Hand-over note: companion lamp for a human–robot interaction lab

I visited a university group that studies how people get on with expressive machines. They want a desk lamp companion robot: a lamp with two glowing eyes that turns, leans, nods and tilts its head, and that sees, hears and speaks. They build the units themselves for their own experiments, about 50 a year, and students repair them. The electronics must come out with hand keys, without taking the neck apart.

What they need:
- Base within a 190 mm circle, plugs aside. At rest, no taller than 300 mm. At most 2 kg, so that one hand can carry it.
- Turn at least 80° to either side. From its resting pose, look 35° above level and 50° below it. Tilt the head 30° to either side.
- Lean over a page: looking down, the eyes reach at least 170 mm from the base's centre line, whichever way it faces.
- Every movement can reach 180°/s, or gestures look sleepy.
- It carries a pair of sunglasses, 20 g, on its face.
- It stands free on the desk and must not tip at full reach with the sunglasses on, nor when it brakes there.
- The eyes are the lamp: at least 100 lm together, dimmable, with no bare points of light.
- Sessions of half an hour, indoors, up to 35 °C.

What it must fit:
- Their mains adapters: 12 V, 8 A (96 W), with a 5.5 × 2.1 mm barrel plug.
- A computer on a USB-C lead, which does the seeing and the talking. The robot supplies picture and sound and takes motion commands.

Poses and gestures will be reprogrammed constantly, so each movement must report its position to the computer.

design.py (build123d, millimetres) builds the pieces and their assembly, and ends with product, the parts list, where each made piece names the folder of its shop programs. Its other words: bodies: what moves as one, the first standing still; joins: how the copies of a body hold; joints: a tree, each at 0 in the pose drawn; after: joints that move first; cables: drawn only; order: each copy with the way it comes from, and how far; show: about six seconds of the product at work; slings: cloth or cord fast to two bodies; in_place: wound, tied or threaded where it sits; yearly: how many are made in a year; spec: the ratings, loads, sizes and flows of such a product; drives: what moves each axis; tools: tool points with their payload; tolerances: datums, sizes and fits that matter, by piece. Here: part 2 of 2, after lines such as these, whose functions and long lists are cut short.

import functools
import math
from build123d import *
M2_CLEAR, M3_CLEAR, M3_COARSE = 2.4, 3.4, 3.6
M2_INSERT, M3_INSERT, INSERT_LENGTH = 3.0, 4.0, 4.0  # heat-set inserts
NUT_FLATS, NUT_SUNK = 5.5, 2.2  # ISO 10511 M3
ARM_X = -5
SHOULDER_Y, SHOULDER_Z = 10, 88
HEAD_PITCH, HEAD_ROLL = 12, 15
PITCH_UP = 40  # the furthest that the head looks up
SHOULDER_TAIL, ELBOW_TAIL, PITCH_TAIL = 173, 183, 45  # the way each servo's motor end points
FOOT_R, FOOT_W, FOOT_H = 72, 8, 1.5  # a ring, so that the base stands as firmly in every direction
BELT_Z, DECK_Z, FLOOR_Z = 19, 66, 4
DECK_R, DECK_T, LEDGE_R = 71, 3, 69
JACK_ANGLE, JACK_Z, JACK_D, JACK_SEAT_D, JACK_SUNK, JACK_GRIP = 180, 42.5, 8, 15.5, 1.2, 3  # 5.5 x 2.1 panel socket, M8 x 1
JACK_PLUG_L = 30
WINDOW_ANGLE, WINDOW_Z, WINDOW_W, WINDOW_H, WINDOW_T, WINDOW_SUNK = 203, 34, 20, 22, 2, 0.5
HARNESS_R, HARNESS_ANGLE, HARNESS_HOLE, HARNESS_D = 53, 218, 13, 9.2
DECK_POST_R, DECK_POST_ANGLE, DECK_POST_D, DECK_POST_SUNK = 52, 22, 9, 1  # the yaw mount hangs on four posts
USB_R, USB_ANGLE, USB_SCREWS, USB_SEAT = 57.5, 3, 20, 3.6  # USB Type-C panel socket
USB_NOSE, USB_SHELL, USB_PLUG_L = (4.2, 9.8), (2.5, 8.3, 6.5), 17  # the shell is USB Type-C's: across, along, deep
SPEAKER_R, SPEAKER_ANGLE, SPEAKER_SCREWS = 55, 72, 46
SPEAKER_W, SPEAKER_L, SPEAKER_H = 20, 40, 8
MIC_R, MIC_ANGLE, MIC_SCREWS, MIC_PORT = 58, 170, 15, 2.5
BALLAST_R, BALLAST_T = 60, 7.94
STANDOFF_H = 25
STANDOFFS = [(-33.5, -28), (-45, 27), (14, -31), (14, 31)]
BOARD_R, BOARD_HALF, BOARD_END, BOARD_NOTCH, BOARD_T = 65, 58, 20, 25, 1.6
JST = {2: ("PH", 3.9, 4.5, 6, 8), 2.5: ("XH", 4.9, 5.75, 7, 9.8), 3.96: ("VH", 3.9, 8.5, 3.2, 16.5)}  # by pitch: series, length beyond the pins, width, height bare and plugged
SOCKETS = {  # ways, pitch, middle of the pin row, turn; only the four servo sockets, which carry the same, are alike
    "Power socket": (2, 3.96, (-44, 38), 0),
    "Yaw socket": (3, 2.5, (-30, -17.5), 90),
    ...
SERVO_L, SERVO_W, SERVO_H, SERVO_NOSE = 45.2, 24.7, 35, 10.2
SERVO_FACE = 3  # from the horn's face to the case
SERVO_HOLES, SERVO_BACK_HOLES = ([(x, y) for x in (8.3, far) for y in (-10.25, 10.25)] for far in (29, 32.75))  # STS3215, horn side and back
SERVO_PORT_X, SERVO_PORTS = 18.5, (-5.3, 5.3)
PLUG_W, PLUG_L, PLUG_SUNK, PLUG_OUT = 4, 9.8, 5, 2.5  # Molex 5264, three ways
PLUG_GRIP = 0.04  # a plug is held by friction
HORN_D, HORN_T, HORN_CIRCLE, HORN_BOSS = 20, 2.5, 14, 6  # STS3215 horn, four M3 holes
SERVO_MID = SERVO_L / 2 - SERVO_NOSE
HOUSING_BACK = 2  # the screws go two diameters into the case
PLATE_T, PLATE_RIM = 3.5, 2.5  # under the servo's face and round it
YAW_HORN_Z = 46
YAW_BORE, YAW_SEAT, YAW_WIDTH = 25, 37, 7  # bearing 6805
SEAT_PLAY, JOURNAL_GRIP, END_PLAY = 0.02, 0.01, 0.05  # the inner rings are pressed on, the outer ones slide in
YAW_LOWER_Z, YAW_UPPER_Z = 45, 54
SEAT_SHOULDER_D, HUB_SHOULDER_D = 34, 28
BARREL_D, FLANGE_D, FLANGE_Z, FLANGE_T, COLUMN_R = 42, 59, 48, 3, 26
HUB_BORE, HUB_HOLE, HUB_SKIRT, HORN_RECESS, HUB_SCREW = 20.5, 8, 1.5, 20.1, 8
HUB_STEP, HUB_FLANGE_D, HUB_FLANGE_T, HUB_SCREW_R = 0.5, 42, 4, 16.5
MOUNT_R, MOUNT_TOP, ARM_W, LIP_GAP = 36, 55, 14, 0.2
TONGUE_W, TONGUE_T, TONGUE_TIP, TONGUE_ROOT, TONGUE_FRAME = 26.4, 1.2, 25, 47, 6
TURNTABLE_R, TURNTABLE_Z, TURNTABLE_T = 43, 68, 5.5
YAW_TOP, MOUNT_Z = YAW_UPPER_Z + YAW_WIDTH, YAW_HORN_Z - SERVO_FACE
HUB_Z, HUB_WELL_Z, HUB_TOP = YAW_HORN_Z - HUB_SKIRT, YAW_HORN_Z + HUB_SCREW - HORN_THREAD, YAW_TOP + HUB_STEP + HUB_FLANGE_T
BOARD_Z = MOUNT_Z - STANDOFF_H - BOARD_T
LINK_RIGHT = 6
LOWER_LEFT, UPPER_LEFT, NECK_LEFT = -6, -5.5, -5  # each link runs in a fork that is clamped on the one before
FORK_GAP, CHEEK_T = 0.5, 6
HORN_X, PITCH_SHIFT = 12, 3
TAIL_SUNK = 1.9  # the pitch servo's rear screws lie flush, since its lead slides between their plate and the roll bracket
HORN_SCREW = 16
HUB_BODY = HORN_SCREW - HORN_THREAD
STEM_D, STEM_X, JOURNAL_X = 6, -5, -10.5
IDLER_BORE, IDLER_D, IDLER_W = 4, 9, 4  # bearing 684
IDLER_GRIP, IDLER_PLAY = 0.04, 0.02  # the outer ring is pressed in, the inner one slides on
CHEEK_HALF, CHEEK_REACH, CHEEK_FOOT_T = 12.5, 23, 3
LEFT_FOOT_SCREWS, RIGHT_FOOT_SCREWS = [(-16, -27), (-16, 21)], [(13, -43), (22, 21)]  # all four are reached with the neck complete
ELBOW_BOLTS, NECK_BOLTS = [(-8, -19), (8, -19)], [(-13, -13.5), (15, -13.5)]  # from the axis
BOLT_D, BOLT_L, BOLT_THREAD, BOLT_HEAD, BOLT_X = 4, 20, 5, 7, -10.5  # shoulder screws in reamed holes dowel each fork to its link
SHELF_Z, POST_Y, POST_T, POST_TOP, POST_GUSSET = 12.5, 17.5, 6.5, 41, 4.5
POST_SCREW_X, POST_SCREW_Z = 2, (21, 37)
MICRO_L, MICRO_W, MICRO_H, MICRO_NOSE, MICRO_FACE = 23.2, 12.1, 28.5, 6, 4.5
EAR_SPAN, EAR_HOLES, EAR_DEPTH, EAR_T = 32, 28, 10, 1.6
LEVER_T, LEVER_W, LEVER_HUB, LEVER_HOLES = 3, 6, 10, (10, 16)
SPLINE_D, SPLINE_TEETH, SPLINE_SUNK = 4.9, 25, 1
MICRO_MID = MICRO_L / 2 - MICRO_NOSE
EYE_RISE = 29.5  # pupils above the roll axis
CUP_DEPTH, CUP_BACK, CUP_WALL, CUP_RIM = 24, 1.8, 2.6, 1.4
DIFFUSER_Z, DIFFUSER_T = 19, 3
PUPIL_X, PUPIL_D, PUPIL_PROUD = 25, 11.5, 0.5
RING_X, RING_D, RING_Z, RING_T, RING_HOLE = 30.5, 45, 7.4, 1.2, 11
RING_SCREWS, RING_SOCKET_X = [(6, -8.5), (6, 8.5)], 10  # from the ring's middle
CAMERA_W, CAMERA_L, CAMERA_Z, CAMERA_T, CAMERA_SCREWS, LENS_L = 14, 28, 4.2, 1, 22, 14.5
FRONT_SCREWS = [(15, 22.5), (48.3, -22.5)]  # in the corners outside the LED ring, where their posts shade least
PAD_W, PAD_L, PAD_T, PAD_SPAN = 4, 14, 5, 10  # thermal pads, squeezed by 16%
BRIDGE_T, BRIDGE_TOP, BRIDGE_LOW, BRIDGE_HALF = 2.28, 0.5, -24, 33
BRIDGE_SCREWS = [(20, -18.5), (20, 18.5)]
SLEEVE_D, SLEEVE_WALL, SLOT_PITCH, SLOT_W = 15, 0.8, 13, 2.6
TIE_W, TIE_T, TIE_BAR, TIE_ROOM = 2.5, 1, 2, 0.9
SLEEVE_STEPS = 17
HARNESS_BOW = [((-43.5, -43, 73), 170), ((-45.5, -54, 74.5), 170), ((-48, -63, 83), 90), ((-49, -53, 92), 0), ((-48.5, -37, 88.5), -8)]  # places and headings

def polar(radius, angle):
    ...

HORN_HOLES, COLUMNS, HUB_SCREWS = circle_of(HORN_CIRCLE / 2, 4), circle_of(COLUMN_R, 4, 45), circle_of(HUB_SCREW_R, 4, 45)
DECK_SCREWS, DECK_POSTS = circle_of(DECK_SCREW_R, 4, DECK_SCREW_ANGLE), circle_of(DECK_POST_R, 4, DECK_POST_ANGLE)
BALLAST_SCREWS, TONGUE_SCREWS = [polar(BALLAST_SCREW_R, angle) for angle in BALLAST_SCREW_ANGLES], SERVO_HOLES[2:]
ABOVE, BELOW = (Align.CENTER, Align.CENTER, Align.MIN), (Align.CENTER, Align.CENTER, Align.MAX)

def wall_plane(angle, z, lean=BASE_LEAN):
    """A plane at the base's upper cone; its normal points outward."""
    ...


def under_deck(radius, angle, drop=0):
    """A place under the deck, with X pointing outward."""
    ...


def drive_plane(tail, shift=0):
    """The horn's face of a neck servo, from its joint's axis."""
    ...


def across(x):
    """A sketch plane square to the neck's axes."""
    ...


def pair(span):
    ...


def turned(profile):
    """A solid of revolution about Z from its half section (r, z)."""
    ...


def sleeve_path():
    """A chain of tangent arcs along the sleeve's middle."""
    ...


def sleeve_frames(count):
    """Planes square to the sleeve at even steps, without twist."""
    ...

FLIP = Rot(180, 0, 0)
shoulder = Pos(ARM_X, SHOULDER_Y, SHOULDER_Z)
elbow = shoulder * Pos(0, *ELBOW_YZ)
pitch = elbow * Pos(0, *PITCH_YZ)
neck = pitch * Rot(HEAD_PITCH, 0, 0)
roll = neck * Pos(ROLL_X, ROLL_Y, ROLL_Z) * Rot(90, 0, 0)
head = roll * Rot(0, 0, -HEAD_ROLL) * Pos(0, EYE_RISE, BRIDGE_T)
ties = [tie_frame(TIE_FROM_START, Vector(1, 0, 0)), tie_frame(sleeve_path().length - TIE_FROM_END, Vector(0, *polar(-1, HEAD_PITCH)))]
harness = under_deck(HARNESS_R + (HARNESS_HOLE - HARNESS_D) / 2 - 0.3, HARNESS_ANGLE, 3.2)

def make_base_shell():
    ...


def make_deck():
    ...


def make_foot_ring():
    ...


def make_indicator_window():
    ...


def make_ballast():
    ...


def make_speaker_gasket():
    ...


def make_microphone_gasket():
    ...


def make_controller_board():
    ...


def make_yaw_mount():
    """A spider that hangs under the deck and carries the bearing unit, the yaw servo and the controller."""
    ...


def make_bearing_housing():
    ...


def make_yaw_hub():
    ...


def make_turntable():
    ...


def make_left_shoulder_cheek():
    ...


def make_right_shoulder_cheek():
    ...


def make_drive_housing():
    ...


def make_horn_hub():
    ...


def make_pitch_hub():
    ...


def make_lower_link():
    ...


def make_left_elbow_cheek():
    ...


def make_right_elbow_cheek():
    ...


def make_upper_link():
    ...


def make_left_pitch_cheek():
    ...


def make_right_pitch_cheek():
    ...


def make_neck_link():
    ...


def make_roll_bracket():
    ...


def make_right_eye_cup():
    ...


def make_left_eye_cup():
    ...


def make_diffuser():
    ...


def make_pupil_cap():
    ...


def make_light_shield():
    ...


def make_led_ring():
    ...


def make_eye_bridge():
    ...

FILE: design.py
# ================================================================ bought parts
def make_servo_case():
    """Motor, four spur stages, encoder and driver are inside the bought unit."""
    with BuildPart() as case:
        with BuildSketch(Plane.XY.offset(-SERVO_FACE)):
            with Locations((SERVO_MID, 0)):
                RectangleRounded(SERVO_L, SERVO_W, 2)
        extrude(amount=SERVO_FACE - SERVO_H)
        for z in (-9, -28):  # seams of the three shells
            with BuildSketch(Plane.XY.offset(z)):
                with Locations((SERVO_MID, 0)):
                    Rectangle(SERVO_L + 1, SERVO_W + 1)
                    RectangleRounded(SERVO_L - 0.6, SERVO_W - 0.6, 1.7, mode=Mode.SUBTRACT)
            extrude(amount=0.4, mode=Mode.SUBTRACT)
        with Locations((0, 0, -SERVO_FACE)):
            Cylinder(3, 8, align=BELOW, mode=Mode.SUBTRACT)
            with Locations(*SERVO_HOLES):
                Cylinder(1, 5.5, align=BELOW, mode=Mode.SUBTRACT)
        with Locations((0, 0, -SERVO_H)):
            with Locations(*SERVO_BACK_HOLES):
                Cylinder(1, 5.5, align=ABOVE, mode=Mode.SUBTRACT)
            with Locations(*[(SERVO_PORT_X, y) for y in SERVO_PORTS]):
                Box(PLUG_W, PLUG_L, PLUG_SUNK, align=ABOVE, mode=Mode.SUBTRACT)
    return case.part


def make_servo_horn():
    with BuildPart() as horn:
        Cylinder(HORN_D / 2, HORN_T, align=BELOW)
        Cylinder(2.95, SERVO_FACE + 7.9, align=BELOW)
        Cylinder(HORN_BOSS / 2, 1.2, align=ABOVE)
        with Locations(*HORN_HOLES):
            Hole(1.5)  # tapped M3
    return horn.part


def make_servo_plug():
    with BuildPart() as plug:
        Box(PLUG_W + PLUG_GRIP, PLUG_L, PLUG_SUNK, align=ABOVE)
        Box(PLUG_W + PLUG_GRIP, PLUG_L, PLUG_OUT, align=BELOW)
    return plug.part


def make_roll_servo_case():
    with BuildPart() as case:
        with BuildSketch(Plane.XY.offset(-MICRO_FACE)):
            with Locations((MICRO_MID, 0)):
                RectangleRounded(MICRO_L, MICRO_W, 1)
        extrude(amount=MICRO_FACE - MICRO_H)
        with BuildSketch(Plane.XY.offset(-EAR_DEPTH)):
            with Locations((MICRO_MID, 0)):
                RectangleRounded(EAR_SPAN, MICRO_W - 0.4, 1)
                with GridLocations(EAR_HOLES, 0, 2, 1):
                    Circle(1.15, mode=Mode.SUBTRACT)
        extrude(amount=-EAR_T)
        with Locations((0, 0, -MICRO_FACE)):
            Cylinder(5, 1, align=ABOVE)
            with Locations((0, 0, 1)):
                Cylinder(2.5, 7, align=BELOW, mode=Mode.SUBTRACT)
    return case.part


def spline(play=0):
    """The section of the roll servo's output."""
    return Polygon(*[polar(SPLINE_D / 2 + play - 0.25 * (k % 2), 180 * k / SPLINE_TEETH) for k in range(2 * SPLINE_TEETH)], align=None, mode=Mode.PRIVATE)


def make_roll_servo_shaft():
    with BuildPart() as shaft:
        with BuildSketch(Plane.XY.offset(-SPLINE_SUNK)):
            add(spline())
        extrude(amount=SPLINE_SUNK - LEVER_T)
        with Locations((0, 0, -LEVER_T)):
            Cylinder(SPLINE_D / 2, MICRO_FACE + 2.4, align=BELOW)
        with Locations((0, 0, -SPLINE_SUNK)):
            Cylinder(1, 5, align=BELOW, mode=Mode.SUBTRACT)
    return shaft.part


def make_roll_horn():
    with BuildPart() as horn:
        with BuildSketch():
            Circle(LEVER_HUB / 2)
            with Locations((-LEVER_HOLES[1] / 2, 0)):
                SlotCenterToCenter(LEVER_HOLES[1], LEVER_W)
            with Locations(*[(-r, 0) for r in LEVER_HOLES]):
                Circle(1, mode=Mode.SUBTRACT)
        extrude(amount=-LEVER_T)
        Hole(1.1)
        with BuildSketch(Plane.XY.offset(-SPLINE_SUNK)):
            add(spline(0.02))
        extrude(amount=-LEVER_T, mode=Mode.SUBTRACT)
    return horn.part


def make_camera():
    with BuildPart() as camera:
        with BuildSketch():
            RectangleRounded(CAMERA_W, CAMERA_L, 1.5)
            with Locations(*pair(CAMERA_SCREWS)):
                Circle(M2_CLEAR / 2, mode=Mode.SUBTRACT)
        extrude(amount=CAMERA_T)
        Cylinder(5, CAMERA_T + 3, align=ABOVE)
        Cylinder(4, CAMERA_T + LENS_L, align=ABOVE)  # M8 lens
        Box(4, 8, CAMERA_Z, align=BELOW)  # socket and plug
    return camera.part


def make_speaker():
    with BuildPart() as speaker:
        with BuildSketch():
            SlotOverall(SPEAKER_L, SPEAKER_W, rotation=90)
            SlotCenterToCenter(SPEAKER_SCREWS, 6, rotation=90)
            with Locations(*pair(SPEAKER_SCREWS)):
                Circle(M2_CLEAR / 2, mode=Mode.SUBTRACT)
        extrude(amount=-2)
        with BuildSketch(Plane.XY.offset(-2)):
            SlotOverall(SPEAKER_L - 3, SPEAKER_W - 2, rotation=90)
        extrude(amount=-3, taper=30)
        Cylinder(7, SPEAKER_H, align=BELOW)  # magnet
        with BuildSketch():  # cone
            SlotOverall(SPEAKER_L - 7, SPEAKER_W - 7, rotation=90)
        extrude(amount=-2.5, taper=50, mode=Mode.SUBTRACT)
    return speaker.part


def make_microphone():
    with BuildPart() as mic:
        with BuildSketch():
            RectangleRounded(12, MIC_SCREWS + 6, 2)
            with Locations(*pair(MIC_SCREWS)):
                Circle(M2_CLEAR / 2, mode=Mode.SUBTRACT)
        extrude(amount=-1.6)
        Box(4.7, 3.8, 2.6, align=BELOW)
        with Locations((-4.4, 0, 0)):
            Box(3, 8, 5.5, align=BELOW)
        Cylinder(0.5, 1.6, align=BELOW, mode=Mode.SUBTRACT)
    return mic.part


def make_usb_socket():
    with BuildPart() as socket:
        with BuildSketch():
            SlotCenterToCenter(USB_SCREWS, 7, rotation=90)
            with Locations(*pair(USB_SCREWS)):
                Circle(M2_CLEAR / 2, mode=Mode.SUBTRACT)
        extrude(amount=-2)
        Box(7, 12, 12, align=BELOW)
        with BuildSketch():
            RectangleRounded(*USB_NOSE, 1.8)
        extrude(amount=USB_SEAT + DECK_T + 0.2)
        with BuildSketch(Plane.XY.offset(USB_SEAT + DECK_T + 0.2)):
            SlotOverall(USB_SHELL[1], USB_SHELL[0], rotation=90)
        extrude(amount=-USB_SHELL[2], mode=Mode.SUBTRACT)
    return socket.part


def make_usb_plug():
    with BuildPart() as plug:
        with BuildSketch():
            RectangleRounded(7, 11.5, 3)
        extrude(amount=USB_PLUG_L - 2)
        fillet(plug.edges().group_by(Axis.Z)[-1], 1.5)
        Cylinder(2.6, USB_PLUG_L, align=ABOVE)
        with BuildSketch():
            SlotOverall(USB_SHELL[1] + PLUG_GRIP, USB_SHELL[0] + PLUG_GRIP, rotation=90)
        extrude(amount=-USB_SHELL[2])
    return plug.part


def make_power_jack():
    return turned([(0, -13), (3.25, -13), (3.25, -8), (4, -8), (4, 0), (5, 0), (5, 2), (2.75, 2), (2.75, -7), (0, -7)])


def make_power_plug():
    barrel = (5.5 + PLUG_GRIP) / 2
    return turned([(0, -9), (barrel, -9), (barrel, 0), (4, 0), (4, 12), (2.8, 16), (2.2, JACK_PLUG_L), (0, JACK_PLUG_L)])


def header(ways, pitch):
    """A JST header, drawn as one with the crimp plug that pulls out of it."""
    _, length, width, height, mated = JST[pitch]
    with BuildPart() as socket:
        Box((ways - 1) * pitch + length, width, height, align=ABOVE)
        Box((ways - 1) * pitch + length - 1, width - 1.4, mated, align=ABOVE)
    return socket.part


def make_cable_sleeve():
    """The lengthwise slit, through which the leads go in, is left out."""
    frames = sleeve_frames(3 * round(sleeve_path().length / SLOT_PITCH))
    with BuildPart() as slot:
        with BuildSketch(Plane.YZ.offset(2)):
            Polygon((-1, SLOT_W / 2), (5.4, 0.5), (5.4, -0.5), (1, -SLOT_W / 2), (-5.4, -0.5), (-5.4, 0.5), align=None)
        extrude(amount=SLEEVE_D / 2, dir=(1, 0, 0))
    with BuildPart() as sleeve:
        with BuildSketch(frames[0]):
            Circle(SLEEVE_D / 2)
            Circle(SLEEVE_D / 2 - SLEEVE_WALL, mode=Mode.SUBTRACT)
        sweep(path=sleeve_path())
        with Locations(*[frame.location * Rot(0, 0, 120 * k) for k, frame in enumerate(frames)][2:-2]):  # three staggered rows of slots let it bend
            add(slot.part, mode=Mode.SUBTRACT)
    return sleeve.part


def cable_tie(bundle):
    radius, bar = bundle / 2 + 0.05, bundle / 2 + 0.3 + TIE_BAR
    with BuildPart() as tie:
        for grow, mode in ((TIE_T, Mode.ADD), (0, Mode.SUBTRACT)):
            with BuildSketch():
                Circle(radius + grow)
                Polygon(polar(radius + grow, -50), (bar + grow, -2.1 - grow / 2), (bar + grow, 2.1 + grow / 2), polar(radius + grow, 50), align=None)
            extrude(amount=TIE_W / 2, both=True, mode=mode)
        with Locations((0, -radius - TIE_T / 2)):  # ratchet head
            Box(4.5, 3.5, 4.4, align=(Align.CENTER, Align.MAX, Align.CENTER))
    return tie.part


def socket_screw(head, d, length, key):
    """A screw from the half section of its head, with a hexagon socket."""
    with BuildPart() as screw:
        add(turned([(0, -length), (0.38 * d, -length), (d / 2, 0.12 * d - length), *head]))
        with BuildSketch(Plane.XY.offset(head[-1][1])):
            RegularPolygon(key / 2, 6, major_radius=False)
        extrude(amount=-0.4 * d, mode=Mode.SUBTRACT)
    return screw.part


@functools.cache
def cap_screw(length, d=2):
    head, key = {2: (1.9, 1.5), 3: (2.75, 2.5)}[d]
    return socket_screw([(d / 2, 0), (head, 0), (head, 0.9 * d), (head - 0.1 * d, d), (0, d)], d, length, key)  # ISO 4762


def make_clamp_screw():
    shank, head = BOLT_D / 2 - 0.01, BOLT_HEAD / 2
    return socket_screw([(1.5, -BOLT_L), (shank - 0.3, -BOLT_L), (shank, 0.3 - BOLT_L), (shank, 0), (head, 0), (head, 2.7), (head - 0.3, 3), (0, 3)], 3, BOLT_L + BOLT_THREAD, 2)


@functools.cache
def button_screw(length):
    return socket_screw([(1.5, 0), (2.85, 0), (2.85, 0.3), (2.3, 1), (1.3, 1.65), (0, 1.65)], 3, length, 2)  # ISO 7380 M3


@functools.cache
def countersunk_screw(length):
    return socket_screw([(1.5, -1.86), (3.36, 0), (0, 0)], 3, length, 2)  # ISO 10642 M3


@functools.cache
def tapping_screw(length):
    return turned([(0, -length), (0.2, -length), (1.1, 1.8 - length), (1.1, 0), (2.1, 0), (2.1, 1), (1.4, 1.8), (0, 1.8)])


def tube(bore, outside, low, high):
    return turned([(bore / 2, low), (outside / 2, low), (outside / 2, high), (bore / 2, high)])


def bearing_rings(bore, outside, width):
    """The inner ring, and the outer one with its shields; the balls are left out."""
    ring = 0.16 * (outside - bore)
    race, lip, rim = bore / 2 + ring + 0.05, outside / 2 - ring, outside / 2
    return tube(bore, bore + 2 * ring, 0, width), turned([(lip, 0), (rim, 0), (rim, width), (lip, width), (lip, width - 0.3), (race, width - 0.3), (race, 0.3), (lip, 0.3)])


def hex_nut(d, flats, height, collar=0):
    with BuildPart() as nut:
        with BuildSketch():
            RegularPolygon(flats / 2, 6, major_radius=False)
        extrude(amount=height)
        Cylinder(flats / 2 - 0.15, height + collar, align=ABOVE)
        Hole(d / 2)
    return nut.part


def make_standoff():
    with BuildPart() as standoff:
        with BuildSketch():
            RegularPolygon(2.75, 6, major_radius=False)
        extrude(amount=STANDOFF_H)
        Cylinder(1.5, 4, align=BELOW)
        with Locations((0, 0, STANDOFF_H)):
            Cylinder(1.5, 6, align=BELOW, mode=Mode.SUBTRACT)
    return standoff.part


# ================================================================ where things stand
eyes = [head * Rot(0, 0, 180), head]  # the left eye's boards lie half a turn from the right one's
rings = [eye * Pos(RING_X, 0, RING_Z) for eye in eyes]
camera = eyes[0] * Pos(PUPIL_X, 0, CAMERA_Z)
roll_servo = roll * Rot(0, 0, -90)
yaw_servo = Pos(0, 0, YAW_HORN_Z)
drives = [shoulder * drive_plane(SHOULDER_TAIL).location, elbow * drive_plane(ELBOW_TAIL).location, pitch * drive_plane(PITCH_TAIL, PITCH_SHIFT).location]
horns = [link * drive_plane(0, shift).location for link, shift in ((shoulder, 0), (elbow, 0), (neck, PITCH_SHIFT))]
idlers = [axis * across(inner - IDLER_W).location for axis, inner in ((shoulder, LOWER_LEFT - FORK_GAP), (elbow, LOWER_LEFT), (pitch, UPPER_LEFT))]
clamps = [axis * across(0).location * Pos(y, z) for axis, bolts in ((elbow, ELBOW_BOLTS), (pitch, NECK_BOLTS)) for y, z in bolts]
ports = [servo * Pos(SERVO_PORT_X, SERVO_PORTS[0], -SERVO_H) for servo in (yaw_servo, *drives)]
cheek_feet = [Pos(ARM_X + x, SHOULDER_Y + y, TURNTABLE_Z) for x, y in RIGHT_FOOT_SCREWS + LEFT_FOOT_SCREWS]
posts = [neck * Location((POST_SCREW_X, POST_Y, z), (-90, 0, 0)) for z in POST_SCREW_Z]
wings = [head * Pos(side * x, y) for side in (-1, 1) for x, y in BRIDGE_SCREWS]
fronts = [head * Pos(side * x, y, DIFFUSER_Z) for side in (-1, 1) for x, y in FRONT_SCREWS]
jack = wall_plane(JACK_ANGLE, JACK_Z, 0).offset(-JACK_SUNK).location
speaker, microphone, usb = (under_deck(r, a, USB_SEAT) for r, a in ((SPEAKER_R, SPEAKER_ANGLE), (MIC_R, MIC_ANGLE), (USB_R, USB_ANGLE)))
usb_plug = usb * Pos(0, 0, USB_SEAT + DECK_T + 0.2)
sockets = {name: Location((*place, BOARD_Z + BOARD_T), (0, 0, turn)) for name, (_, _, place, turn) in SOCKETS.items()}

if __name__ == "__main__":
    servo_case, servo_horn, servo_plug, housing, horn_hub = make_servo_case(), make_servo_horn(), make_servo_plug(), make_drive_housing(), make_horn_hub()
    diffuser, led_ring, standoff, ring_header = make_diffuser(), make_led_ring(), make_standoff(), header(4, 2)
    yaw_inner, yaw_outer = bearing_rings(YAW_BORE, YAW_SEAT, YAW_WIDTH)
    idler_inner, idler_outer = bearing_rings(IDLER_BORE, IDLER_D, IDLER_W)
    m2_insert, m3_insert = tube(2, M2_INSERT, -INSERT_LENGTH, 0), tube(3, M3_INSERT, -INSERT_LENGTH, 0)
    clamp_screw, clamp_nut, sleeve_tie = make_clamp_screw(), hex_nut(3, NUT_FLATS, 2.4, 1.6), cable_tie(SLEEVE_D)
    pad = Box(PAD_W, PAD_L, PAD_T, align=ABOVE)
    plugged = lambda name: sockets[name] * header(*SOCKETS[name][:2])
    assembly = Compound(children=[
        Pos() * make_base_shell(),  # Base shell-1
        Pos() * make_foot_ring(),  # Foot ring-1
        *[Pos(x, y, DECK_Z - DECK_T) * m3_insert for x, y in DECK_SCREWS],  # Deck insert
        wall_plane(WINDOW_ANGLE, WINDOW_Z).offset(-WINDOW_SUNK - WINDOW_T).location * make_indicator_window(),  # Indicator window-1
        jack * make_power_jack(),  # Power jack-1
        jack * Pos(0, 0, -JACK_GRIP) * FLIP * hex_nut(JACK_D, 13, 4),  # Jack nut-1
        jack * Pos(0, 0, 2) * make_power_plug(),  # Power plug-1
        Pos(0, 0, FLOOR_Z) * make_ballast(),  # Ballast-1
        *[Pos(x, y, FOOT_H) * FLIP * countersunk_screw(8) for x, y in BALLAST_SCREWS],  # Floor screw
        *[Pos(x, y, MOUNT_Z) * FLIP * standoff for x, y in STANDOFFS],  # Standoff
        Pos(0, 0, BOARD_Z) * make_controller_board(),  # Controller board-1
        *[Pos(x, y, BOARD_Z) * FLIP * button_screw(6) for x, y in STANDOFFS],  # Board screw
        plugged("Power socket"),  # Power socket-1
        plugged("Yaw socket"),  # Yaw socket-1
        plugged("Shoulder socket"),  # Shoulder socket-1
        plugged("Elbow socket"),  # Elbow socket-1
        plugged("Pitch socket"),  # Pitch socket-1
        plugged("Roll socket"),  # Roll socket-1
        plugged("Light socket"),  # Light socket-1
        plugged("Camera socket"),  # Camera socket-1
        plugged("Data socket"),  # Data socket-1
        plugged("Microphone socket"),  # Microphone socket-1
        plugged("Speaker socket"),  # Speaker socket-1
        Pos() * make_yaw_mount(),  # Yaw mount-1
        *[Pos(x, y, MOUNT_Z) * FLIP * m3_insert for x, y in STANDOFFS],  # Mount insert
        *[Pos(x, y, FLANGE_Z) * m3_insert for x, y in COLUMNS],  # Mount insert
        *[Pos(x, y, MOUNT_Z) * FLIP * cap_screw(16, 3) for x, y in DECK_POSTS],  # Mount screw
        *[place * servo_case for place in (yaw_servo, *drives)],  # Servo case
        *[place * servo_horn for place in (yaw_servo, *horns)],  # Servo horn
        *[place * servo_plug for place in ports],  # Servo plug
        *[Pos(x, y, MOUNT_Z + TONGUE_T) * cap_screw(6) for x, y in TONGUE_SCREWS],  # Tongue screw
        Pos() * tube(YAW_BORE + 0.1, HUB_SHOULDER_D, YAW_LOWER_Z + YAW_WIDTH, YAW_UPPER_Z),  # Bearing spacer-1
        Pos() * make_bearing_housing(),  # Bearing housing-1
        *[Pos(0, 0, z) * yaw_outer for z in (YAW_LOWER_Z, YAW_UPPER_Z)],  # Yaw bearing outer ring
        *[Pos(0, 0, z) * yaw_inner for z in (YAW_LOWER_Z, YAW_UPPER_Z)],  # Yaw bearing inner ring
        *[Pos(x, y, FLANGE_Z + FLANGE_T) * button_screw(8) for x, y in COLUMNS],  # Flange screw
        Pos() * make_yaw_hub(),  # Yaw hub-1
        *[Pos(x, y, HUB_WELL_Z) * cap_screw(HUB_SCREW, 3) for x, y in HORN_HOLES],  # Hub screw
        Pos() * make_turntable(),  # Turntable-1
        *[place * m3_insert for place in cheek_feet],  # Turntable insert
        *[Pos(x, y, TURNTABLE_Z) * countersunk_screw(6) for x, y in HUB_SCREWS],  # Turntable screw
        Pos() * make_deck(),  # Deck-1
        *[Pos(x, y, MOUNT_TOP - DECK_POST_SUNK) * FLIP * m3_insert for x, y in DECK_POSTS],  # Post insert
        *[Pos(x, y, DECK_Z) * cap_screw(8, 3) for x, y in DECK_SCREWS],  # Deck screw
        harness * cable_tie(HARNESS_D),  # Harness tie-1
        speaker * make_speaker_gasket(),  # Speaker gasket-1
        speaker * make_speaker(),  # Speaker-1
        microphone * make_microphone_gasket(),  # Microphone gasket-1
        microphone * make_microphone(),  # Microphone-1
        usb * make_usb_socket(),  # USB socket-1
        usb_plug * make_usb_plug(),  # USB plug-1
        *[place * Pos(0, y, -t) * FLIP * tapping_screw(6.5) for place, span, t in ((speaker, SPEAKER_SCREWS, 2), (microphone, MIC_SCREWS, 1.6), (usb, USB_SCREWS, 2)) for _, y in pair(span)],  # Fitting screw
        shoulder * make_right_shoulder_cheek(),  # Right shoulder cheek-1
        shoulder * make_left_shoulder_cheek(),  # Left shoulder cheek-1
        *[place * Pos(0, 0, CHEEK_FOOT_T) * button_screw(8) for place in cheek_feet],  # Cheek screw
        *[drive * Pos(x, y, PLATE_T - SERVO_FACE) * cap_screw(8) for drive, holes in zip(drives, (SERVO_HOLES, SERVO_HOLES, SERVO_HOLES[:2])) for x, y in holes],  # Servo screw
        *[drives[2] * Pos(x, y, PLATE_T - SERVO_FACE - TAIL_SUNK) * cap_screw(6) for x, y in SERVO_HOLES[2:]],  # Tail screw
        *[drive * housing for drive in drives],  # Drive housing
        *[drive * Pos(x, y, -SERVO_H - HOUSING_BACK) * FLIP * cap_screw(6) for drive in drives for x, y in SERVO_BACK_HOLES],  # Housing screw
        *[horn * horn_hub for horn in horns[:2]],  # Horn hub
        horns[2] * make_pitch_hub(),  # Pitch hub-1
        *[horn * Pos(x, y, HUB_BODY) * cap_screw(HORN_SCREW, 3) for horn in horns for x, y in HORN_HOLES],  # Horn screw
        *[place * idler_outer for place in idlers],  # Idler bearing outer ring
        *[place * idler_inner for place in idlers],  # Idler bearing inner ring
        shoulder * make_lower_link(),  # Lower link-1
        elbow * make_right_elbow_cheek(),  # Right elbow cheek-1
        elbow * make_left_elbow_cheek(),  # Left elbow cheek-1
        elbow * make_upper_link(),  # Upper link-1
        pitch * make_right_pitch_cheek(),  # Right pitch cheek-1
        pitch * make_left_pitch_cheek(),  # Left pitch cheek-1
        *[place * Pos(0, 0, BOLT_X) * FLIP * clamp_screw for place in clamps],  # Clamp screw
        *[place * Pos(0, 0, LINK_RIGHT + CHEEK_T - NUT_SUNK) * clamp_nut for place in clamps],  # Clamp nut
        neck * make_neck_link(),  # Neck link-1
        neck * make_roll_bracket(),  # Roll bracket-1
        *[place * m2_insert for place in posts],  # Bracket insert
        *[place * Pos(0, 0, POST_T) * cap_screw(10) for place in posts],  # Bracket screw
        roll_servo * make_roll_servo_case(),  # Roll servo case-1
        *[roll_servo * Pos(MICRO_MID + x, 0, -EAR_DEPTH) * tapping_screw(6.5) for _, x in pair(EAR_HOLES)],  # Ear screw
        roll_servo * Rot(0, 0, -HEAD_ROLL) * make_roll_servo_shaft(),  # Roll servo shaft-1
        roll_servo * Rot(0, 0, -HEAD_ROLL) * make_roll_horn(),  # Roll horn-1
        roll_servo * cap_screw(5),  # Spline screw-1
        head * Pos(0, 0, -BRIDGE_T) * make_eye_bridge(),  # Eye bridge-1
        *[head * Pos(0, r - EYE_RISE) * cap_screw(5) for r in LEVER_HOLES],  # Lever screw
        head * make_left_eye_cup(),  # Left eye cup-1
        head * make_right_eye_cup(),  # Right eye cup-1
        *[place * FLIP * m2_insert for place in wings],  # Cup insert
        *[place * Pos(0, 0, -BRIDGE_T) * FLIP * cap_screw(6) for place in wings],  # Bridge screw
        *[camera * Pos(0, y) * m2_insert for _, y in pair(CAMERA_SCREWS)],  # Camera insert
        camera * make_camera(),  # Camera-1
        *[camera * Pos(0, y, CAMERA_T) * cap_screw(5) for _, y in pair(CAMERA_SCREWS)],  # Camera screw
        *[camera * Pos(x, 0, -CAMERA_Z) * pad for _, x in pair(PAD_SPAN)],  # Thermal pad
        *[ring * led_ring for ring in rings],  # LED ring
        *[ring * Pos(RING_SOCKET_X, 0) * Rot(180, 0, 90) * ring_header for ring in rings],  # Ring socket
        *[ring * Pos(x, y, RING_T) * tapping_screw(6.5) for ring in rings for x, y in RING_SCREWS],  # Ring screw
        eyes[0] * Pos(PUPIL_X, 0, RING_Z + RING_T) * make_light_shield(),  # Light shield-1
        eyes[1] * Pos(PUPIL_X, 0, RING_Z + RING_T) * make_pupil_cap(),  # Pupil cap-1
        head * Pos(0, 0, DIFFUSER_Z + DIFFUSER_T) * Rot(0, 180, 0) * diffuser,  # Diffuser-1
        head * Pos(0, 0, DIFFUSER_Z) * diffuser,  # Diffuser-2
        *[place * m2_insert for place in fronts],  # Front insert
        *[place * Pos(0, 0, DIFFUSER_T) * cap_screw(8) for place in fronts],  # Front screw
        Pos() * make_cable_sleeve(),  # Cable sleeve-1
        *[place * sleeve_tie for place in ties],  # Sleeve tie
    ])


# ================================================================ product
def made(name, material, finish, **more):
    return {name: {"folder": name.lower().replace(" ", "_"), "material": material, "finish": finish, **more}}


def bought(names, what, **more):
    return {name: {"bought": what, **more} for name in names.split(", ")}


def copies(name, first, last=None):
    return [f"{name}-{k}" for k in range(first, (last or first) + 1)]


def one(*names):
    return [f"{name}-1" for name in names]


def tapped(places, z_from, z_to, d=2, pitch=0.4):
    return [{"male": False, "d": d, "pitch": pitch, "from": [x, y, z_from], "to": [x, y, z_to]} for x, y in places]


def point(place, x=0, y=0, z=0):
    return [round(v, 3) for v in (place * Pos(x, y, z)).position]


def way(place, x=0, y=0, z=1):
    return [round(v, 5) for v in (place * Pos(x, y, z)).position - place.position]


def put(names, direction=None, travel=40):
    return {"put": names, "from": list(direction), "travel": travel} if direction else {"put": names}


def group(name, steps, direction, travel=40):
    return [{"group": name, "steps": steps}, put(["@" + name], direction, travel)]


def cable(d, finish, *runs):
    """A lead through the points of each run (body, point, point, ...); one of several cores is drawn as one."""
    stops = [(run[0], Vector(*p)) for run in runs for p in run[1:]]
    through = []
    for k, (body, here) in enumerate(stops):
        steps = [(b - a).normalized() for a, b in ((stops[max(k - 1, 0)][1], here), (here, stops[min(k + 1, len(stops) - 1)][1])) if (b - a).length]
        through.append([body, [round(v, 2) for v in here], [round(v, 4) for v in sum(steps, Vector()).normalized()]])
    return {"d": d, "finish": finish, "through": through}


def lead_out(place, start, length=4, x=0, y=0):
    """Two points that take a lead straight out of its plug."""
    return point(place, x, y, start), point(place, x, y, start + length)


def from_socket(name, along=0):
    return lead_out(sockets[name], JST[SOCKETS[name][1]][4], 6, along)


def from_port(k):
    return lead_out(ports[k], -PLUG_OUT, -1.5)


def up_the_sleeve(turn, last=SLEEVE_STEPS, spread=3):
    """The runs of one of the harness's leads: through the tie under the deck, round the bow that the yaw axis uses up, and along the sleeve as far as its step last."""
    x, y = polar(spread, turn)
    hole, frames = Vector(harness.position.X, harness.position.Y), sleeve_frames(SLEEVE_STEPS)
    bow = [Plane(place, x_dir=(1, 0, 0), z_dir=(0, *polar(1, angle))).location for place, angle in ((hole + (0, 0, DECK_Z - 12), 90), (hole + (0, 0, DECK_Z - 1), 90), *HARNESS_BOW)]
    start = frames[0].to_local_coords(frames[0].origin + Vector(point(bow[-1], x, y)) - bow[-1].position)
    inside = [point(frame.location, start.X, start.Y) for frame in frames[:last + 1]]
    runs = ("base", *[point(place, x, y) for place in bow[:3]]), ("turntable", *[point(place, x, y) for place in bow[3:]], *inside[:7]), ("lower link", *inside[7:12]), ("upper link", *inside[12:16]), ("neck", *inside[16:])
    return [run for run in runs if run[1:]]


def face_screws(k):
    """The screws that hold neck servo k to its plate."""
    return copies("Servo screw", 4 * k - 3, 4 * k) if k < 3 else copies("Servo screw", 9, 10) + copies("Tail screw", 1, 2)


def servo_unit(k):
    """Neck servo k (1 to 3) on its right cheek, under its housing."""
    first, last = 4 * k - 3, 4 * k
    return [put([f"Servo case-{k + 1}", f"Servo horn-{k + 1}"], RIGHT), put(face_screws(k), LEFT), put([f"Drive housing-{k}"], RIGHT),
            put(copies("Housing screw", first, last), RIGHT), put([f"Servo plug-{k + 1}"], RIGHT)]


def hung_link(k, link, hub, fittings=()):
    """The link of neck joint k goes on its horn, with its hub pressed in warm first."""
    return [*group(f"link {k}", [put([link]), put([hub], RIGHT), *fittings], LEFT), put(copies("Horn screw", 4 * k - 3, 4 * k), LEFT)]


def left_cheek(k, cheek):
    return group(f"left cheek {k}", [put([cheek]), put([f"Idler bearing outer ring-{k}", f"Idler bearing inner ring-{k}"], RIGHT)], LEFT)


def carried(k):
    """What stands still with the case of neck servo k."""
    return [f"Servo case-{k + 1}", f"Drive housing-{k}", f"Idler bearing outer ring-{k}", f"Servo plug-{k + 1}", *face_screws(k), *copies("Housing screw", 4 * k - 3, 4 * k)]


def driven(k):
    """What turns with the horn of neck servo k."""
    return [f"Servo horn-{k + 1}", HUBS[k - 1], f"Idler bearing inner ring-{k}", *copies("Horn screw", 4 * k - 3, 4 * k)]


def eye(k, cup, pupil, fittings=()):
    return [put([cup]), put(copies("Cup insert", 2 * k - 1, 2 * k), BEHIND), put(copies("Front insert", 2 * k - 1, 2 * k), GAZE), *fittings, *group(f"ring {k}", [put([f"LED ring-{k}"]), put([f"Ring socket-{k}"], BEHIND)], GAZE),
            put(copies("Ring screw", 2 * k - 1, 2 * k), GAZE), put([pupil], GAZE), put([f"Diffuser-{k}"], GAZE),
            put(copies("Front screw", 2 * k - 1, 2 * k), GAZE)]


def joined(names, host, how):
    return [[name, host, how] for name in names]


PALE, WHITE, RED, BLACK = "#ece4d6 plastic", "#f3efe8 plastic", "#c3162f plastic", "#1c1c1e plastic"
BUS_SERVO = "STS3215 serial bus servo 12 V 2.7 A, 2.9 N m stall, 345:1 metal gears, 12-bit magnetic encoder"
MICRO_SERVO = "STS3032 micro serial bus servo 5 V 1 A, 0.37 N m stall, metal gears, 12-bit magnetic encoder"
POLES = ((1, "red plastic"), (-1, "black plastic"))
UP, DOWN, LEFT, RIGHT = (0, 0, 1), (0, 0, -1), (-1, 0, 0), (1, 0, 0)
GAZE, BEHIND = way(roll), way(roll, z=-1)
HUBS, LINKS = ["Horn hub-1", "Horn hub-2", "Pitch hub-1"], one("Lower link", "Upper link", "Neck link")

product = {
    "name": "Desk lamp companion robot",
    "yearly": 50,
    "pieces": {
        **made("Base shell", "PETG", PALE),
        **made("Deck", "PETG", PALE),
        **made("Indicator window", "acrylic", "#2a55ff plastic"),

        **made("Ballast", "mild steel S235", "zinc steel", threads=tapped(BALLAST_SCREWS, BALLAST_T, 0, 3, 0.5)),
        **made("Foot ring", "rubber", "black rubber"),
        **made("Speaker gasket", "foam", "black foam"),
        **made("Microphone gasket", "foam", "black foam"),
        **made("Controller board", "FR4", "green plastic"),
        **made("Yaw mount", "PETG", PALE),
        **made("Bearing housing", "aluminium 6061-T6", "aluminium"),
        **made("Yaw hub", "aluminium 6061-T6", "aluminium", threads=tapped(HUB_SCREWS, HUB_TOP, HUB_TOP - HUB_FLANGE_T, 3, 0.5)),
        **made("Turntable", "PETG", PALE),
        **made("Left shoulder cheek", "PETG", RED),
        **made("Right shoulder cheek", "PETG", RED),
        **made("Drive housing", "PETG", RED),
        **made("Horn hub", "aluminium 6061-T6", "aluminium"),
        **made("Pitch hub", "aluminium 6061-T6", "aluminium"),
        **made("Lower link", "PETG", WHITE),
        **made("Left elbow cheek", "PETG", RED),
        **made("Right elbow cheek", "PETG", RED),
        **made("Upper link", "PETG", WHITE),
        **made("Left pitch cheek", "PETG", RED),
        **made("Right pitch cheek", "PETG", RED),
        **made("Neck link", "PETG", WHITE),
        **made("Roll bracket", "PETG", BLACK),
        **made("Eye bridge", "aluminium 5052-H32", "#f0dade paint"),
        **made("Left eye cup", "PETG", "#f6e4e8 plastic"),
        **made("Right eye cup", "PETG", "#f6e4e8 plastic"),
        **made("LED ring", "FR4", "white plastic"),
        **made("Light shield", "acetal (POM)", BLACK),
        **made("Pupil cap", "acetal (POM)", BLACK),
        **made("Diffuser", "acrylic", "#ffffff plastic"),
        # The case's holes are plain ones, in which the M2 screws form their thread; the horn is drawn as one with the splined output and its centre screw
        **bought("Servo case", BUS_SERVO, finish=BLACK, grams=51, threads=tapped(SERVO_HOLES, -SERVO_FACE, -SERVO_FACE - 5.5) + tapped(SERVO_BACK_HOLES, -SERVO_H, 5.5 - SERVO_H)),
        **bought("Servo horn", BUS_SERVO, finish="aluminium", material="aluminium 6061-T6", grams=4, threads=tapped(HORN_HOLES, 0, -HORN_T, 3, 0.5)),
        **bought("Roll servo case", MICRO_SERVO, finish=BLACK, grams=19.5),
        **bought("Roll servo shaft", MICRO_SERVO, finish="steel", material="steel C45", grams=1.2, threads=tapped([(0, 0)], -SPLINE_SUNK, -SPLINE_SUNK - 5)),
        **bought("Roll horn", "aluminium lever horn, 25-tooth spline 4.9 mm", finish="black paint", material="aluminium 6061-T6", grams=1.2, threads=tapped([(-r, 0) for r in LEVER_HOLES], 0, -LEVER_T)),
        **bought("Servo plug", "Molex 5264 crimp plug, 3 ways, 3 A, keyed", finish="white plastic", material="PA6", grams=0.4),
        **{name: {"bought": f"JST {JST[step][0]} header with keyed crimp plug, {ways} ways", "finish": "white plastic", "material": "PA6", "grams": 0.25 * ways} for name, (ways, step, _, _) in SOCKETS.items()},
        **bought("Ring socket", "JST PH header with keyed crimp plug, 4 ways", finish="white plastic", material="PA6", grams=1),
        **bought("Camera", "USB camera module 5 V 1 W, 1080p, M8 lens", finish="#23233a plastic", grams=4),
        **bought("Speaker", "speaker 20 x 40 mm, 4 ohm 3 W", finish=BLACK, grams=12),
        **bought("Microphone", "I2S MEMS microphone module 3.3 V", finish="#1d2f5c plastic", grams=1.5),
        **bought("USB socket", "USB-C panel socket with lead and CC resistors", finish=BLACK, grams=5),
        **bought("USB plug", "USB-C plug of the data lead", finish="white plastic", grams=4),
        **bought("Power plug", "5.5 x 2.1 barrel plug of the 12 V 8 A mains adapter's lead, by way of the stop button", finish=BLACK, grams=5),
        **bought("Power jack", "JACK 5.5x2.1 10 A"),
        **bought("Jack nut", "ISO4035 M8x1"),
        **bought("Cable sleeve", "slotted cable sleeve 15 mm, polyethylene", finish="#efeae4 plastic", material="HDPE", grams=10, flexible=True),
        **bought("Sleeve tie, Harness tie", "nylon cable tie 2.5 x 100", finish="white plastic", material="PA6", grams=0.2, flexible=True),
        **bought("Standoff", f"hexagon standoff M3 x {STANDOFF_H}, male-female, 4 mm stud", finish="brass", material="brass C360", grams=5,
                 threads=[*tapped([(0, 0)], STANDOFF_H, STANDOFF_H - 6, 3, 0.5), {"male": True, "d": 3, "pitch": 0.5, "from": [0, 0, 0], "to": [0, 0, -4]}]),
        **bought("Yaw bearing outer ring, Yaw bearing inner ring", "BEARING 6805"),
        **bought("Idler bearing outer ring, Idler bearing inner ring", "BEARING 684"),
        **bought("Bearing spacer", "ground inner-ring spacer 25 x 28 x 2", finish="steel", material="steel C45", grams=1.9),
        **bought("Thermal pad", f"thermal gap pad 6 W/mK, {PAD_W} x {PAD_L} x {PAD_T}", finish="grey rubber", material="silicone", grams=0.8),
        **bought("Deck insert, Post insert, Mount insert, Turntable insert", "INSERT M3x4"),
        **bought("Bracket insert, Cup insert, Camera insert, Front insert", "INSERT M2x4"),
        # Screws that carry a servo's torque in metal are locked by a patch: a liquid would crack the PETG
        **bought("Lever screw", "ISO4762 M2x5 nylon patch", finish="zinc steel"),
        **bought("Spline screw", "ISO4762 M2x5 nylon patch"),
        **bought("Hub screw", f"ISO4762 M3x{HUB_SCREW} nylon patch"),
        **bought("Horn screw", f"ISO4762 M3x{HORN_SCREW} nylon patch"),
        **bought("Turntable screw", "ISO10642 M3x6 nylon patch"),
        **bought("Camera screw", "ISO4762 M2x5"),
        **bought("Tongue screw, Tail screw, Housing screw, Bridge screw", "ISO4762 M2x6"),
        **bought("Servo screw", "ISO4762 M2x8"),
        **bought("Front screw", "ISO4762 M2x8", finish="zinc steel"),
        **bought("Bracket screw", "ISO4762 M2x10"),
        **bought("Board screw", "ISO7380 M3x6"),
        **bought("Flange screw, Cheek screw", "ISO7380 M3x8"),
        **bought("Deck screw", "ISO4762 M3x8", finish="zinc steel"),
        **bought("Mount screw", "ISO4762 M3x16"),
        **bought("Clamp screw", f"socket shoulder screw {BOLT_D} x {BOLT_L}, M3 x {BOLT_THREAD}", finish="stainless steel", material="stainless steel 304", grams=3.1,
                 threads=[{"male": True, "d": 3, "pitch": 0.5, "from": [0, 0, -BOLT_L], "to": [0, 0, -BOLT_L - BOLT_THREAD]}]),
        **bought("Clamp nut", "ISO10511 M3"),
        **bought("Floor screw", "ISO10642 M3x8"),
        **bought("Fitting screw, Ear screw, Ring screw", "TAPPING 2.2x6.5"),
    },
    "bodies": {
        "base": one("Base shell"),
        # The sleeve's lower end turns with the turntable; its upper end follows the neck
        "turntable": [*one("Turntable", "Servo horn", "Bearing spacer", "Yaw hub", "Left shoulder cheek", "Right shoulder cheek", "Cable sleeve", "Sleeve tie"), *copies("Yaw bearing inner ring", 1, 2), *copies("Hub screw", 1, 4),
                      *copies("Turntable insert", 1, 4), *copies("Turntable screw", 1, 4), *copies("Cheek screw", 1, 4), *carried(1)],
        "lower link": [*one("Lower link", "Left elbow cheek", "Right elbow cheek"), *copies("Clamp screw", 1, 2), *copies("Clamp nut", 1, 2), *driven(1), *carried(2)],
        "upper link": [*one("Upper link", "Left pitch cheek", "Right pitch cheek"), *copies("Clamp screw", 3, 4), *copies("Clamp nut", 3, 4), *driven(2), *carried(3)],
        "neck": [*one("Neck link", "Roll bracket", "Roll servo case"), "Sleeve tie-2", *copies("Bracket insert", 1, 2), *copies("Bracket screw", 1, 2), *copies("Ear screw", 1, 2), *driven(3)],
        "head": [*one("Eye bridge", "Roll servo shaft", "Roll horn", "Spline screw", "Left eye cup", "Right eye cup", "Camera", "Light shield", "Pupil cap"), *copies("Lever screw", 1, 2), *copies("Cup insert", 1, 4), *copies("Bridge screw", 1, 4),
                 *copies("Camera insert", 1, 2), *copies("Camera screw", 1, 2), *copies("Thermal pad", 1, 2), *copies("LED ring", 1, 2), *copies("Ring socket", 1, 2), *copies("Ring screw", 1, 4), *copies("Diffuser", 1, 2),
                 *copies("Front insert", 1, 4), *copies("Front screw", 1, 4)],
    },
    "joins": [
        *joined(one("Indicator window", "Foot ring"), "Base shell-1", "glue"),
        # The inserts are not pressed cold but melted in with an iron, and hold by their knurls
        *joined(copies("Deck insert", 1, 4), "Base shell-1", "press"),
        *joined(copies("Post insert", 1, 4), "Deck-1", "press"),
        *joined(copies("Mount insert", 1, 8), "Yaw mount-1", "press"),
        *joined(copies("Turntable insert", 1, 4), "Turntable-1", "press"),
        *joined(copies("Bracket insert", 1, 2), "Roll bracket-1", "press"),
        *joined(copies("Cup insert", 1, 2) + copies("Camera insert", 1, 2) + copies("Front insert", 1, 2), "Left eye cup-1", "press"),
        *joined(copies("Cup insert", 3, 4) + copies("Front insert", 3, 4), "Right eye cup-1", "press"),
        # Each bearing is tight on one ring only, and is pressed by that ring against a shoulder
        *joined(copies("Yaw bearing inner ring", 1, 2), "Yaw hub-1", "press"),
        *[[f"Idler bearing outer ring-{k}", f"Left {name} cheek-1", "press"] for k, name in enumerate(("shoulder", "elbow", "pitch"), 1)],
        *[[hub, link, "press"] for hub, link in zip(HUBS, LINKS)],  # knurled
        # Plugs go in and come out by hand, and hold by their contacts' friction
        *[[f"Servo plug-{k}", f"Servo case-{k}", "press"] for k in range(1, 5)],
        ["Power plug-1", "Power jack-1", "press"], ["USB plug-1", "USB socket-1", "press"],
        *joined(one(*SOCKETS), "Controller board-1", "solder"),
        *[[f"Ring socket-{k}", f"LED ring-{k}", "solder"] for k in (1, 2)],
        *joined(["Cable sleeve-1", "Left shoulder cheek-1"], "Sleeve tie-1", "tie"), *joined(["Cable sleeve-1", "Neck link-1"], "Sleeve tie-2", "tie"), ["Deck-1", "Harness tie-1", "tie"],
    ],
    # Each range is a limit in the controller; the shoulder leans all the way only once the elbow has opened
    # With the yaw past 35, where the neck leans over the USB plug, the controller holds the shoulder 13 further back, so that the elbow's drive and the eyes clear the upright lead
    "joints": [
        {"name": "yaw", "type": "hinge", "on": "base", "moves": "turntable", "at": point(yaw_servo), "axis": UP, "range": [-90, 90]},
        {"name": "shoulder", "type": "hinge", "on": "turntable", "moves": "lower link", "at": point(shoulder), "axis": RIGHT, "range": [-5, 108], "after": {"elbow": -60}},
        {"name": "elbow", "type": "hinge", "on": "lower link", "moves": "upper link", "at": point(elbow), "axis": RIGHT, "range": [-116, 4]},
        {"name": "head pitch", "type": "hinge", "on": "upper link", "moves": "neck", "at": point(pitch), "axis": RIGHT, "range": [-PITCH_UP - HEAD_PITCH, 60 - HEAD_PITCH]},
        {"name": "head roll", "type": "hinge", "on": "neck", "moves": "head", "at": point(roll), "axis": BEHIND, "range": [-35 - HEAD_ROLL, 35 - HEAD_ROLL]},
    ],
    "drives": [  # rated and stall torques of the catalogue; one servo may stall while the others work at their rating
        *[{"joint": name, "by": [f"Servo case-{k}", f"Servo horn-{k}"], "rated": 0.98, "peak": 2.9, "speed": 270} for k, name in enumerate(("yaw", "shoulder", "elbow", "head pitch"), 1)],
        {"joint": "head roll", "by": one("Roll servo case", "Roll servo shaft"), "rated": 0.12, "peak": 0.37, "speed": 500},
    ],
    "tools": [{"on": "Eye bridge-1", "at": point(head, 0, 0, CUP_DEPTH), "payload_kg": 0.02}],  # sunglasses, which lie on the rims of both cups, with their earpieces in the hooks
    "slings": [["Cable sleeve-1", "turntable", "neck"]],
    # Supply: 12 V 8 A from the mains adapter, through the stop button, the jack and the power socket (10 A each) to the controller's 8 A fuse; 7.6 A at the most.
    # 12 V servo rail, behind a switch whose limiter holds it to 6.25 A, so that the controller keeps its supply whatever the servos draw:
    #   yaw, shoulder, elbow and pitch socket -> one servo each (0.9 A rated, 2.7 A at stall), each through a fuse, plugs and a lead of its own, all of 3 A.
    #   Each servo has its driver and encoder inside and answers on the lead's third wire.
    # 12 V light rail, behind a 0.5 A fuse and dimmed by the controller: light socket (0.2 A) -> left LED ring -> right LED ring.
    # 5 V rail, 3 A, from the controller's step-down converter: switch and 1.5 A fuse -> roll socket (1 A, and the bus) -> roll servo;
    #   0.5 A fuse -> camera socket (0.25 A, USB) -> camera; amplifier (0.7 A) -> speaker socket -> speaker.
    # 3.3 V rail, 0.5 A, from the controller's regulator: microcontroller, bus adapter, microphone socket (I2S) -> microphone.
    # Data: computer -> USB plug -> USB socket -> data socket -> hub -> camera and microcontroller. No brake or fan. The USB lead's 5 V feeds no drive.
    # One output switches all five drives off. On a stall or on heat the controller first folds the neck back; only the stop button, a watchdog reset or a lasting overload cuts them at once.
    "cables": [
        cable(3.5, "black plastic", ("base", *lead_out(jack, 2 + JACK_PLUG_L), (-125, -2, 45), (-134, -8, 38), (-135, -22, 23), (-122, -50, 4), (-127, -90, 1.8), (-160, -120, 1.8))),
        cable(4, "white plastic", ("base", *lead_out(usb_plug, USB_PLUG_L, 2), (56.5, -10, 92.5), (51, -32, 91), (39, -46, 90), (16, -59, 86), (-14, -70, 76.5), (-39, -77, 67), (-59, -79, 59), (-80, -81, 56), (-128, -88, 47), (-175, -92, 22), (-215, -94, 2))),
        # The jack's leads lie in a loop along the wall, so that they are plugged and unplugged with the works lifted clear of the shell
        *[cable(2.2, colour, ("base", *lead_out(jack, -13, -2, 0, side * 1.5), *[(x, y, z + side * 1.5) for x, y, z in ((-59, 9, 41), (-63, 26, 39), (-50, 50, 36), (-25, 65, 32), (0, 66, 32), (6, 56, 34), (-6, 49, 35), (-19, 41, 36), (-30, 39.5, 39))],
                              (-40 - side * 2, 41, 45 + side), *from_socket("Power socket", side * -2)[::-1])) for side, colour in POLES],
        cable(2.4, "black plastic", ("base", *from_socket("Yaw socket"), (-25, -26, 37), (-12, -37, 37), (8, -40, 36), (22, -38, 33), (28, -32, 23), (28, -27, 10), (28, -19, 6), (24, -9, 6), (20, -5.3, 6), from_port(0)[0])),
        # The neck's leads are tied under the deck and to the turntable; the 120 between those ties are slack enough for the yaw axis, so that nothing slides in the deck
        # The shoulder's lead is three single wires, on pins 1 to 3: ground, 12 V and the thin one of the bus
        *[cable(d, colour, ("base", *from_socket("Shoulder socket", 2.5 * side), (-40.5 + 1.5 * side, -25.5 + 1.5 * side, 39), (-41.2 + 1.8 * side, -31 + side, 45)), *up_the_sleeve(0, 2, 1.8 + 1.8 * side),
                ("turntable", *[(x, y, z + side * 1.8) for x, y, z in ((-32, 25, 81), (-30, 26, 73.5), (-29, 16, 71), (-29, -6, 71), (-27, -26, 71), (-14, -40, 71), (10, -41, 71), (30, -34, 71.5), (44, -28, 74))],
                 (48 + side, -16 - 2 * side, 82), *lead_out(ports[1], -PLUG_OUT, -1.5, 0, 2.5 * side)[::-1]))
          for side, d, colour in ((-1, 1.8, "black plastic"), (0, 1.8, "#7a1c1c plastic"), (1, 1.1, "black plastic"))],
        cable(2.4, "#8c6a55 plastic", ("base", *from_socket("Elbow socket"), (-46, -26, 38), (-45, -32, 45)), *up_the_sleeve(60, 8),
              ("lower link", (-46, 118, 138), (-36, 106, 143), (-16, 92, 143), (8, 80, 133), (27, 48, 137), (42, 34, 138.5), (49.5, 37, 146), (51, 44, 151.5), *from_port(2)[::-1])),
        cable(2.4, "#e0703c plastic", ("base", *from_socket("Pitch socket"), (-51, -26, 38), (-47, -33, 45)), *up_the_sleeve(120),
              ("neck", point(neck, 9, 31, 33), point(neck, 12.3, 22, 29), point(neck, 12.3, 10, 26)),
              ("upper link", (7.3, -11, 191), (10, -19, 183), (18, -20, 171), (21, -16, 161), (30, -13, 157), (43, -14, 163), (51, -12, 172), (53, -1, 184), *from_port(3)[::-1])),
        cable(2.4, "black plastic", ("base", *from_socket("Roll socket"), (-45.5, -35.5, 44)), *up_the_sleeve(180),
              ("neck", point(neck, 9, 33, 37), point(neck, 12.3, 24, 36), point(roll_servo, 2, MICRO_W / 2 + 2, -26), point(roll_servo, 2, MICRO_W / 2, -24))),
        # The eyes' two leads stand in a bow behind the head, with 15 to spare at either end of the roll
        cable(3, "#cfc8c0 plastic", ("base", *from_socket("Light socket"), (-42.5, -33, 41)), *up_the_sleeve(240),
              ("neck", point(neck, 9, 36, 40), point(neck, 6, 41, 57), point(neck, -6, 30, 73), point(neck, -19, 8, 76)), ("head", *lead_out(rings[0], -8, -5, RING_SOCKET_X, -2)[::-1])),
        cable(3, "black plastic", ("base", *from_socket("Camera socket"), (-8, -38, 38), (-24, -42, 38), (-37, -39, 42)), *up_the_sleeve(300),
              ("neck", point(neck, 11, 37, 38), point(neck, 11, 39, 54), point(neck, 3, 30, 70), point(neck, -7, 9, 72)), ("head", *lead_out(camera, -CAMERA_Z, -5)[::-1])),
        *[cable(1.1, "#8a7f8c plastic", ("head", *lead_out(rings[0], -8, -4, RING_SOCKET_X, 3 - 2 * k), *[point(head, x, y, z - 1.2 * k) for x, y, z in ((-26, 7, -8), (0, 8, -6), (26, 7, -8))],
                                         *lead_out(rings[1], -8, -4, RING_SOCKET_X, 2 * k - 1)[::-1])) for k in range(2)],
        cable(3, "black plastic", ("base", *from_socket("Data socket"), (26, -48, 37), (48, -25, 33), *lead_out(usb, -12, -8)[::-1])),
        *[cable(1, "grey plastic", ("base", *from_socket("Microphone socket", 2 * k), (-38 + k, 49 + k, 48), (-53 + k, 33 + k, 48), (-56 + k, 18 + k, 45), *lead_out(microphone, -5.5, -4, -4.4, -1.5 * k)[::-1])) for k in range(-2, 3)],
        *[cable(1.4, colour, ("base", *from_socket("Speaker socket", -side), (8 + side * 4, 47, 41), *lead_out(speaker, -5, -5, 0, -side * 11)[::-1])) for side, colour in POLES],
    ],
    # The works are built and plugged in the open, where every socket is reached from the side, and then sink into the shell; for service the four deck screws let them out again
    "order": [
        put(one("Base shell")), put(copies("Deck insert", 1, 4), UP), put(one("Indicator window"), way(wall_plane(WINDOW_ANGLE, WINDOW_Z).location)),
        put(one("Ballast"), UP, 70), put(copies("Floor screw", 1, 3), DOWN), put(one("Foot ring"), DOWN), put(one("Power jack"), way(jack)), put(one("Jack nut"), way(jack, z=-1), 15),
        *group("works", [
            put(one("Yaw mount")), put(copies("Mount insert", 1, 4), DOWN), put(copies("Mount insert", 5, 8), UP),
            put(one("Servo case", "Servo horn"), DOWN), put(copies("Tongue screw", 1, 2), UP),  # tightened past the flange, once the hub has centred the servo
            *group("yaw bearings", [put(one("Yaw hub")), put(["Yaw bearing outer ring-2", "Yaw bearing inner ring-2"], DOWN), put(one("Bearing spacer"), DOWN), put(one("Bearing housing"), DOWN),
                                    put(one("Yaw bearing outer ring", "Yaw bearing inner ring"), DOWN)], UP),
            put(copies("Flange screw", 1, 4), UP), put(copies("Hub screw", 1, 4), UP), put(one("Servo plug"), DOWN),
            *group("turntable", [put(one("Turntable")), put(copies("Turntable insert", 1, 4), UP)], UP), put(copies("Turntable screw", 1, 4), UP),
            *group("deck", [put(one("Deck")), put(copies("Post insert", 1, 4), DOWN), put(one("Speaker gasket", "Microphone gasket", "USB socket"), DOWN), put(one("Speaker", "Microphone"), DOWN),
                            put(copies("Fitting screw", 1, 6), DOWN)], UP),
            put(copies("Mount screw", 1, 4), DOWN), put(copies("Standoff", 1, 4), DOWN),
            *group("controller", [put(one("Controller board")), put(one(*SOCKETS), UP)], DOWN), put(copies("Board screw", 1, 4), DOWN),
            put(one("Right shoulder cheek"), UP), put(copies("Cheek screw", 1, 2), UP), *servo_unit(1),
            *hung_link(1, LINKS[0], HUBS[0]), *left_cheek(1, "Left shoulder cheek-1"), put(copies("Cheek screw", 3, 4), UP),
            # Each fork's drive half is finished on the bench, with its nuts and the next link; the shoulder screws then pin both halves to the link before
            *group("elbow", [put(one("Right elbow cheek")), put(copies("Clamp nut", 1, 2), RIGHT), *servo_unit(2), *hung_link(2, LINKS[1], HUBS[1])], RIGHT),
            *left_cheek(2, "Left elbow cheek-1"), put(copies("Clamp screw", 1, 2), LEFT),
            *group("pitch", [put(one("Right pitch cheek")), put(copies("Clamp nut", 3, 4), RIGHT), *servo_unit(3), *hung_link(3, LINKS[2], HUBS[2], [
                *group("roll drive", [put(one("Roll bracket")), put(copies("Bracket insert", 1, 2), BEHIND), put(one("Roll servo case", "Roll servo shaft"), GAZE), put(copies("Ear screw", 1, 2), GAZE),
                                      put(one("Roll horn"), GAZE), put(one("Spline screw"), GAZE)], RIGHT),
                put(copies("Bracket screw", 1, 2), BEHIND)])], RIGHT),
            *left_cheek(3, "Left pitch cheek-1"), put(copies("Clamp screw", 3, 4), LEFT),
            *group("head", [put(one("Eye bridge")),
                            *group("left eye", eye(1, "Left eye cup-1", "Light shield-1", [put(copies("Camera insert", 1, 2), GAZE), put(one("Camera"), GAZE), put(copies("Camera screw", 1, 2), GAZE),
                                                                                          put(copies("Thermal pad", 1, 2), BEHIND)]), GAZE),
                            *group("right eye", eye(2, "Right eye cup-1", "Pupil cap-1"), GAZE), put(copies("Bridge screw", 1, 4), BEHIND)], GAZE),
            put(copies("Lever screw", 1, 2), GAZE),
            {"put": one("Cable sleeve"), "in_place": "wound"},  # it is opened at its slit and closed round the leads
            {"put": [*copies("Sleeve tie", 1, 2), "Harness tie-1"], "in_place": "tied"}], UP, 70),
        *[{"put": [f"Deck screw-{k}"], "path": [[0, 0, 15], [x, y, 0]]} for k, (x, y) in enumerate(DECK_SCREWS, 1)],  # the neck is turned aside for the driver
        put(one("Power plug"), way(jack)), put(one("USB plug"), UP),
    ],
    "show": [
        {"light": True, "seconds": 0.4},
        {"move": {"shoulder": 22, "elbow": -42, "head pitch": 10, "head roll": -15}, "seconds": 1.1},
        {"move": {"yaw": 45, "head roll": -38}, "seconds": 0.9},
        {"move": {"yaw": -45, "head roll": 10}, "seconds": 1.2},
        {"move": {"yaw": 0, "shoulder": 56, "elbow": -62, "head pitch": 42, "head roll": -15}, "seconds": 1.3},
        {"move": {"shoulder": 0, "elbow": 0, "head pitch": 0, "head roll": 0}, "seconds": 1.3},
    ],
    "tolerances": {  # the seats and journals of the bearings
        "Bearing housing": {"general": "ISO 2768-mK", "datums": [[FLANGE_D / 2 - 1, 0, FLANGE_Z], [BARREL_D / 2, 0, FLANGE_Z - 1]],
                            "features": [{"at": [(YAW_SEAT + SEAT_PLAY) / 2, 0, z + YAW_WIDTH / 2], "size": [-0.008, 0.008], "ra": 0.8} for z in (YAW_LOWER_Z, YAW_UPPER_Z)]},
        "Yaw hub": {"general": "ISO 2768-mK", "features": [{"at": [(YAW_BORE + JOURNAL_GRIP) / 2, 0, YAW_UPPER_Z], "size": [-0.007, 0.007], "ra": 0.8}]},
        **{name: {"general": "ISO 2768-mK", "features": [{"at": [(IDLER_BORE - IDLER_PLAY) / 2, 0, HORN_X + shift - JOURNAL_X - IDLER_W / 2], "size": [-0.008, 0.008], "ra": 0.8}]}
           for name, shift in (("Horn hub", 0), ("Pitch hub", PITCH_SHIFT))},
    },
    "spec": {"grams": 1400, "volts": 12, "watts": 96},
}
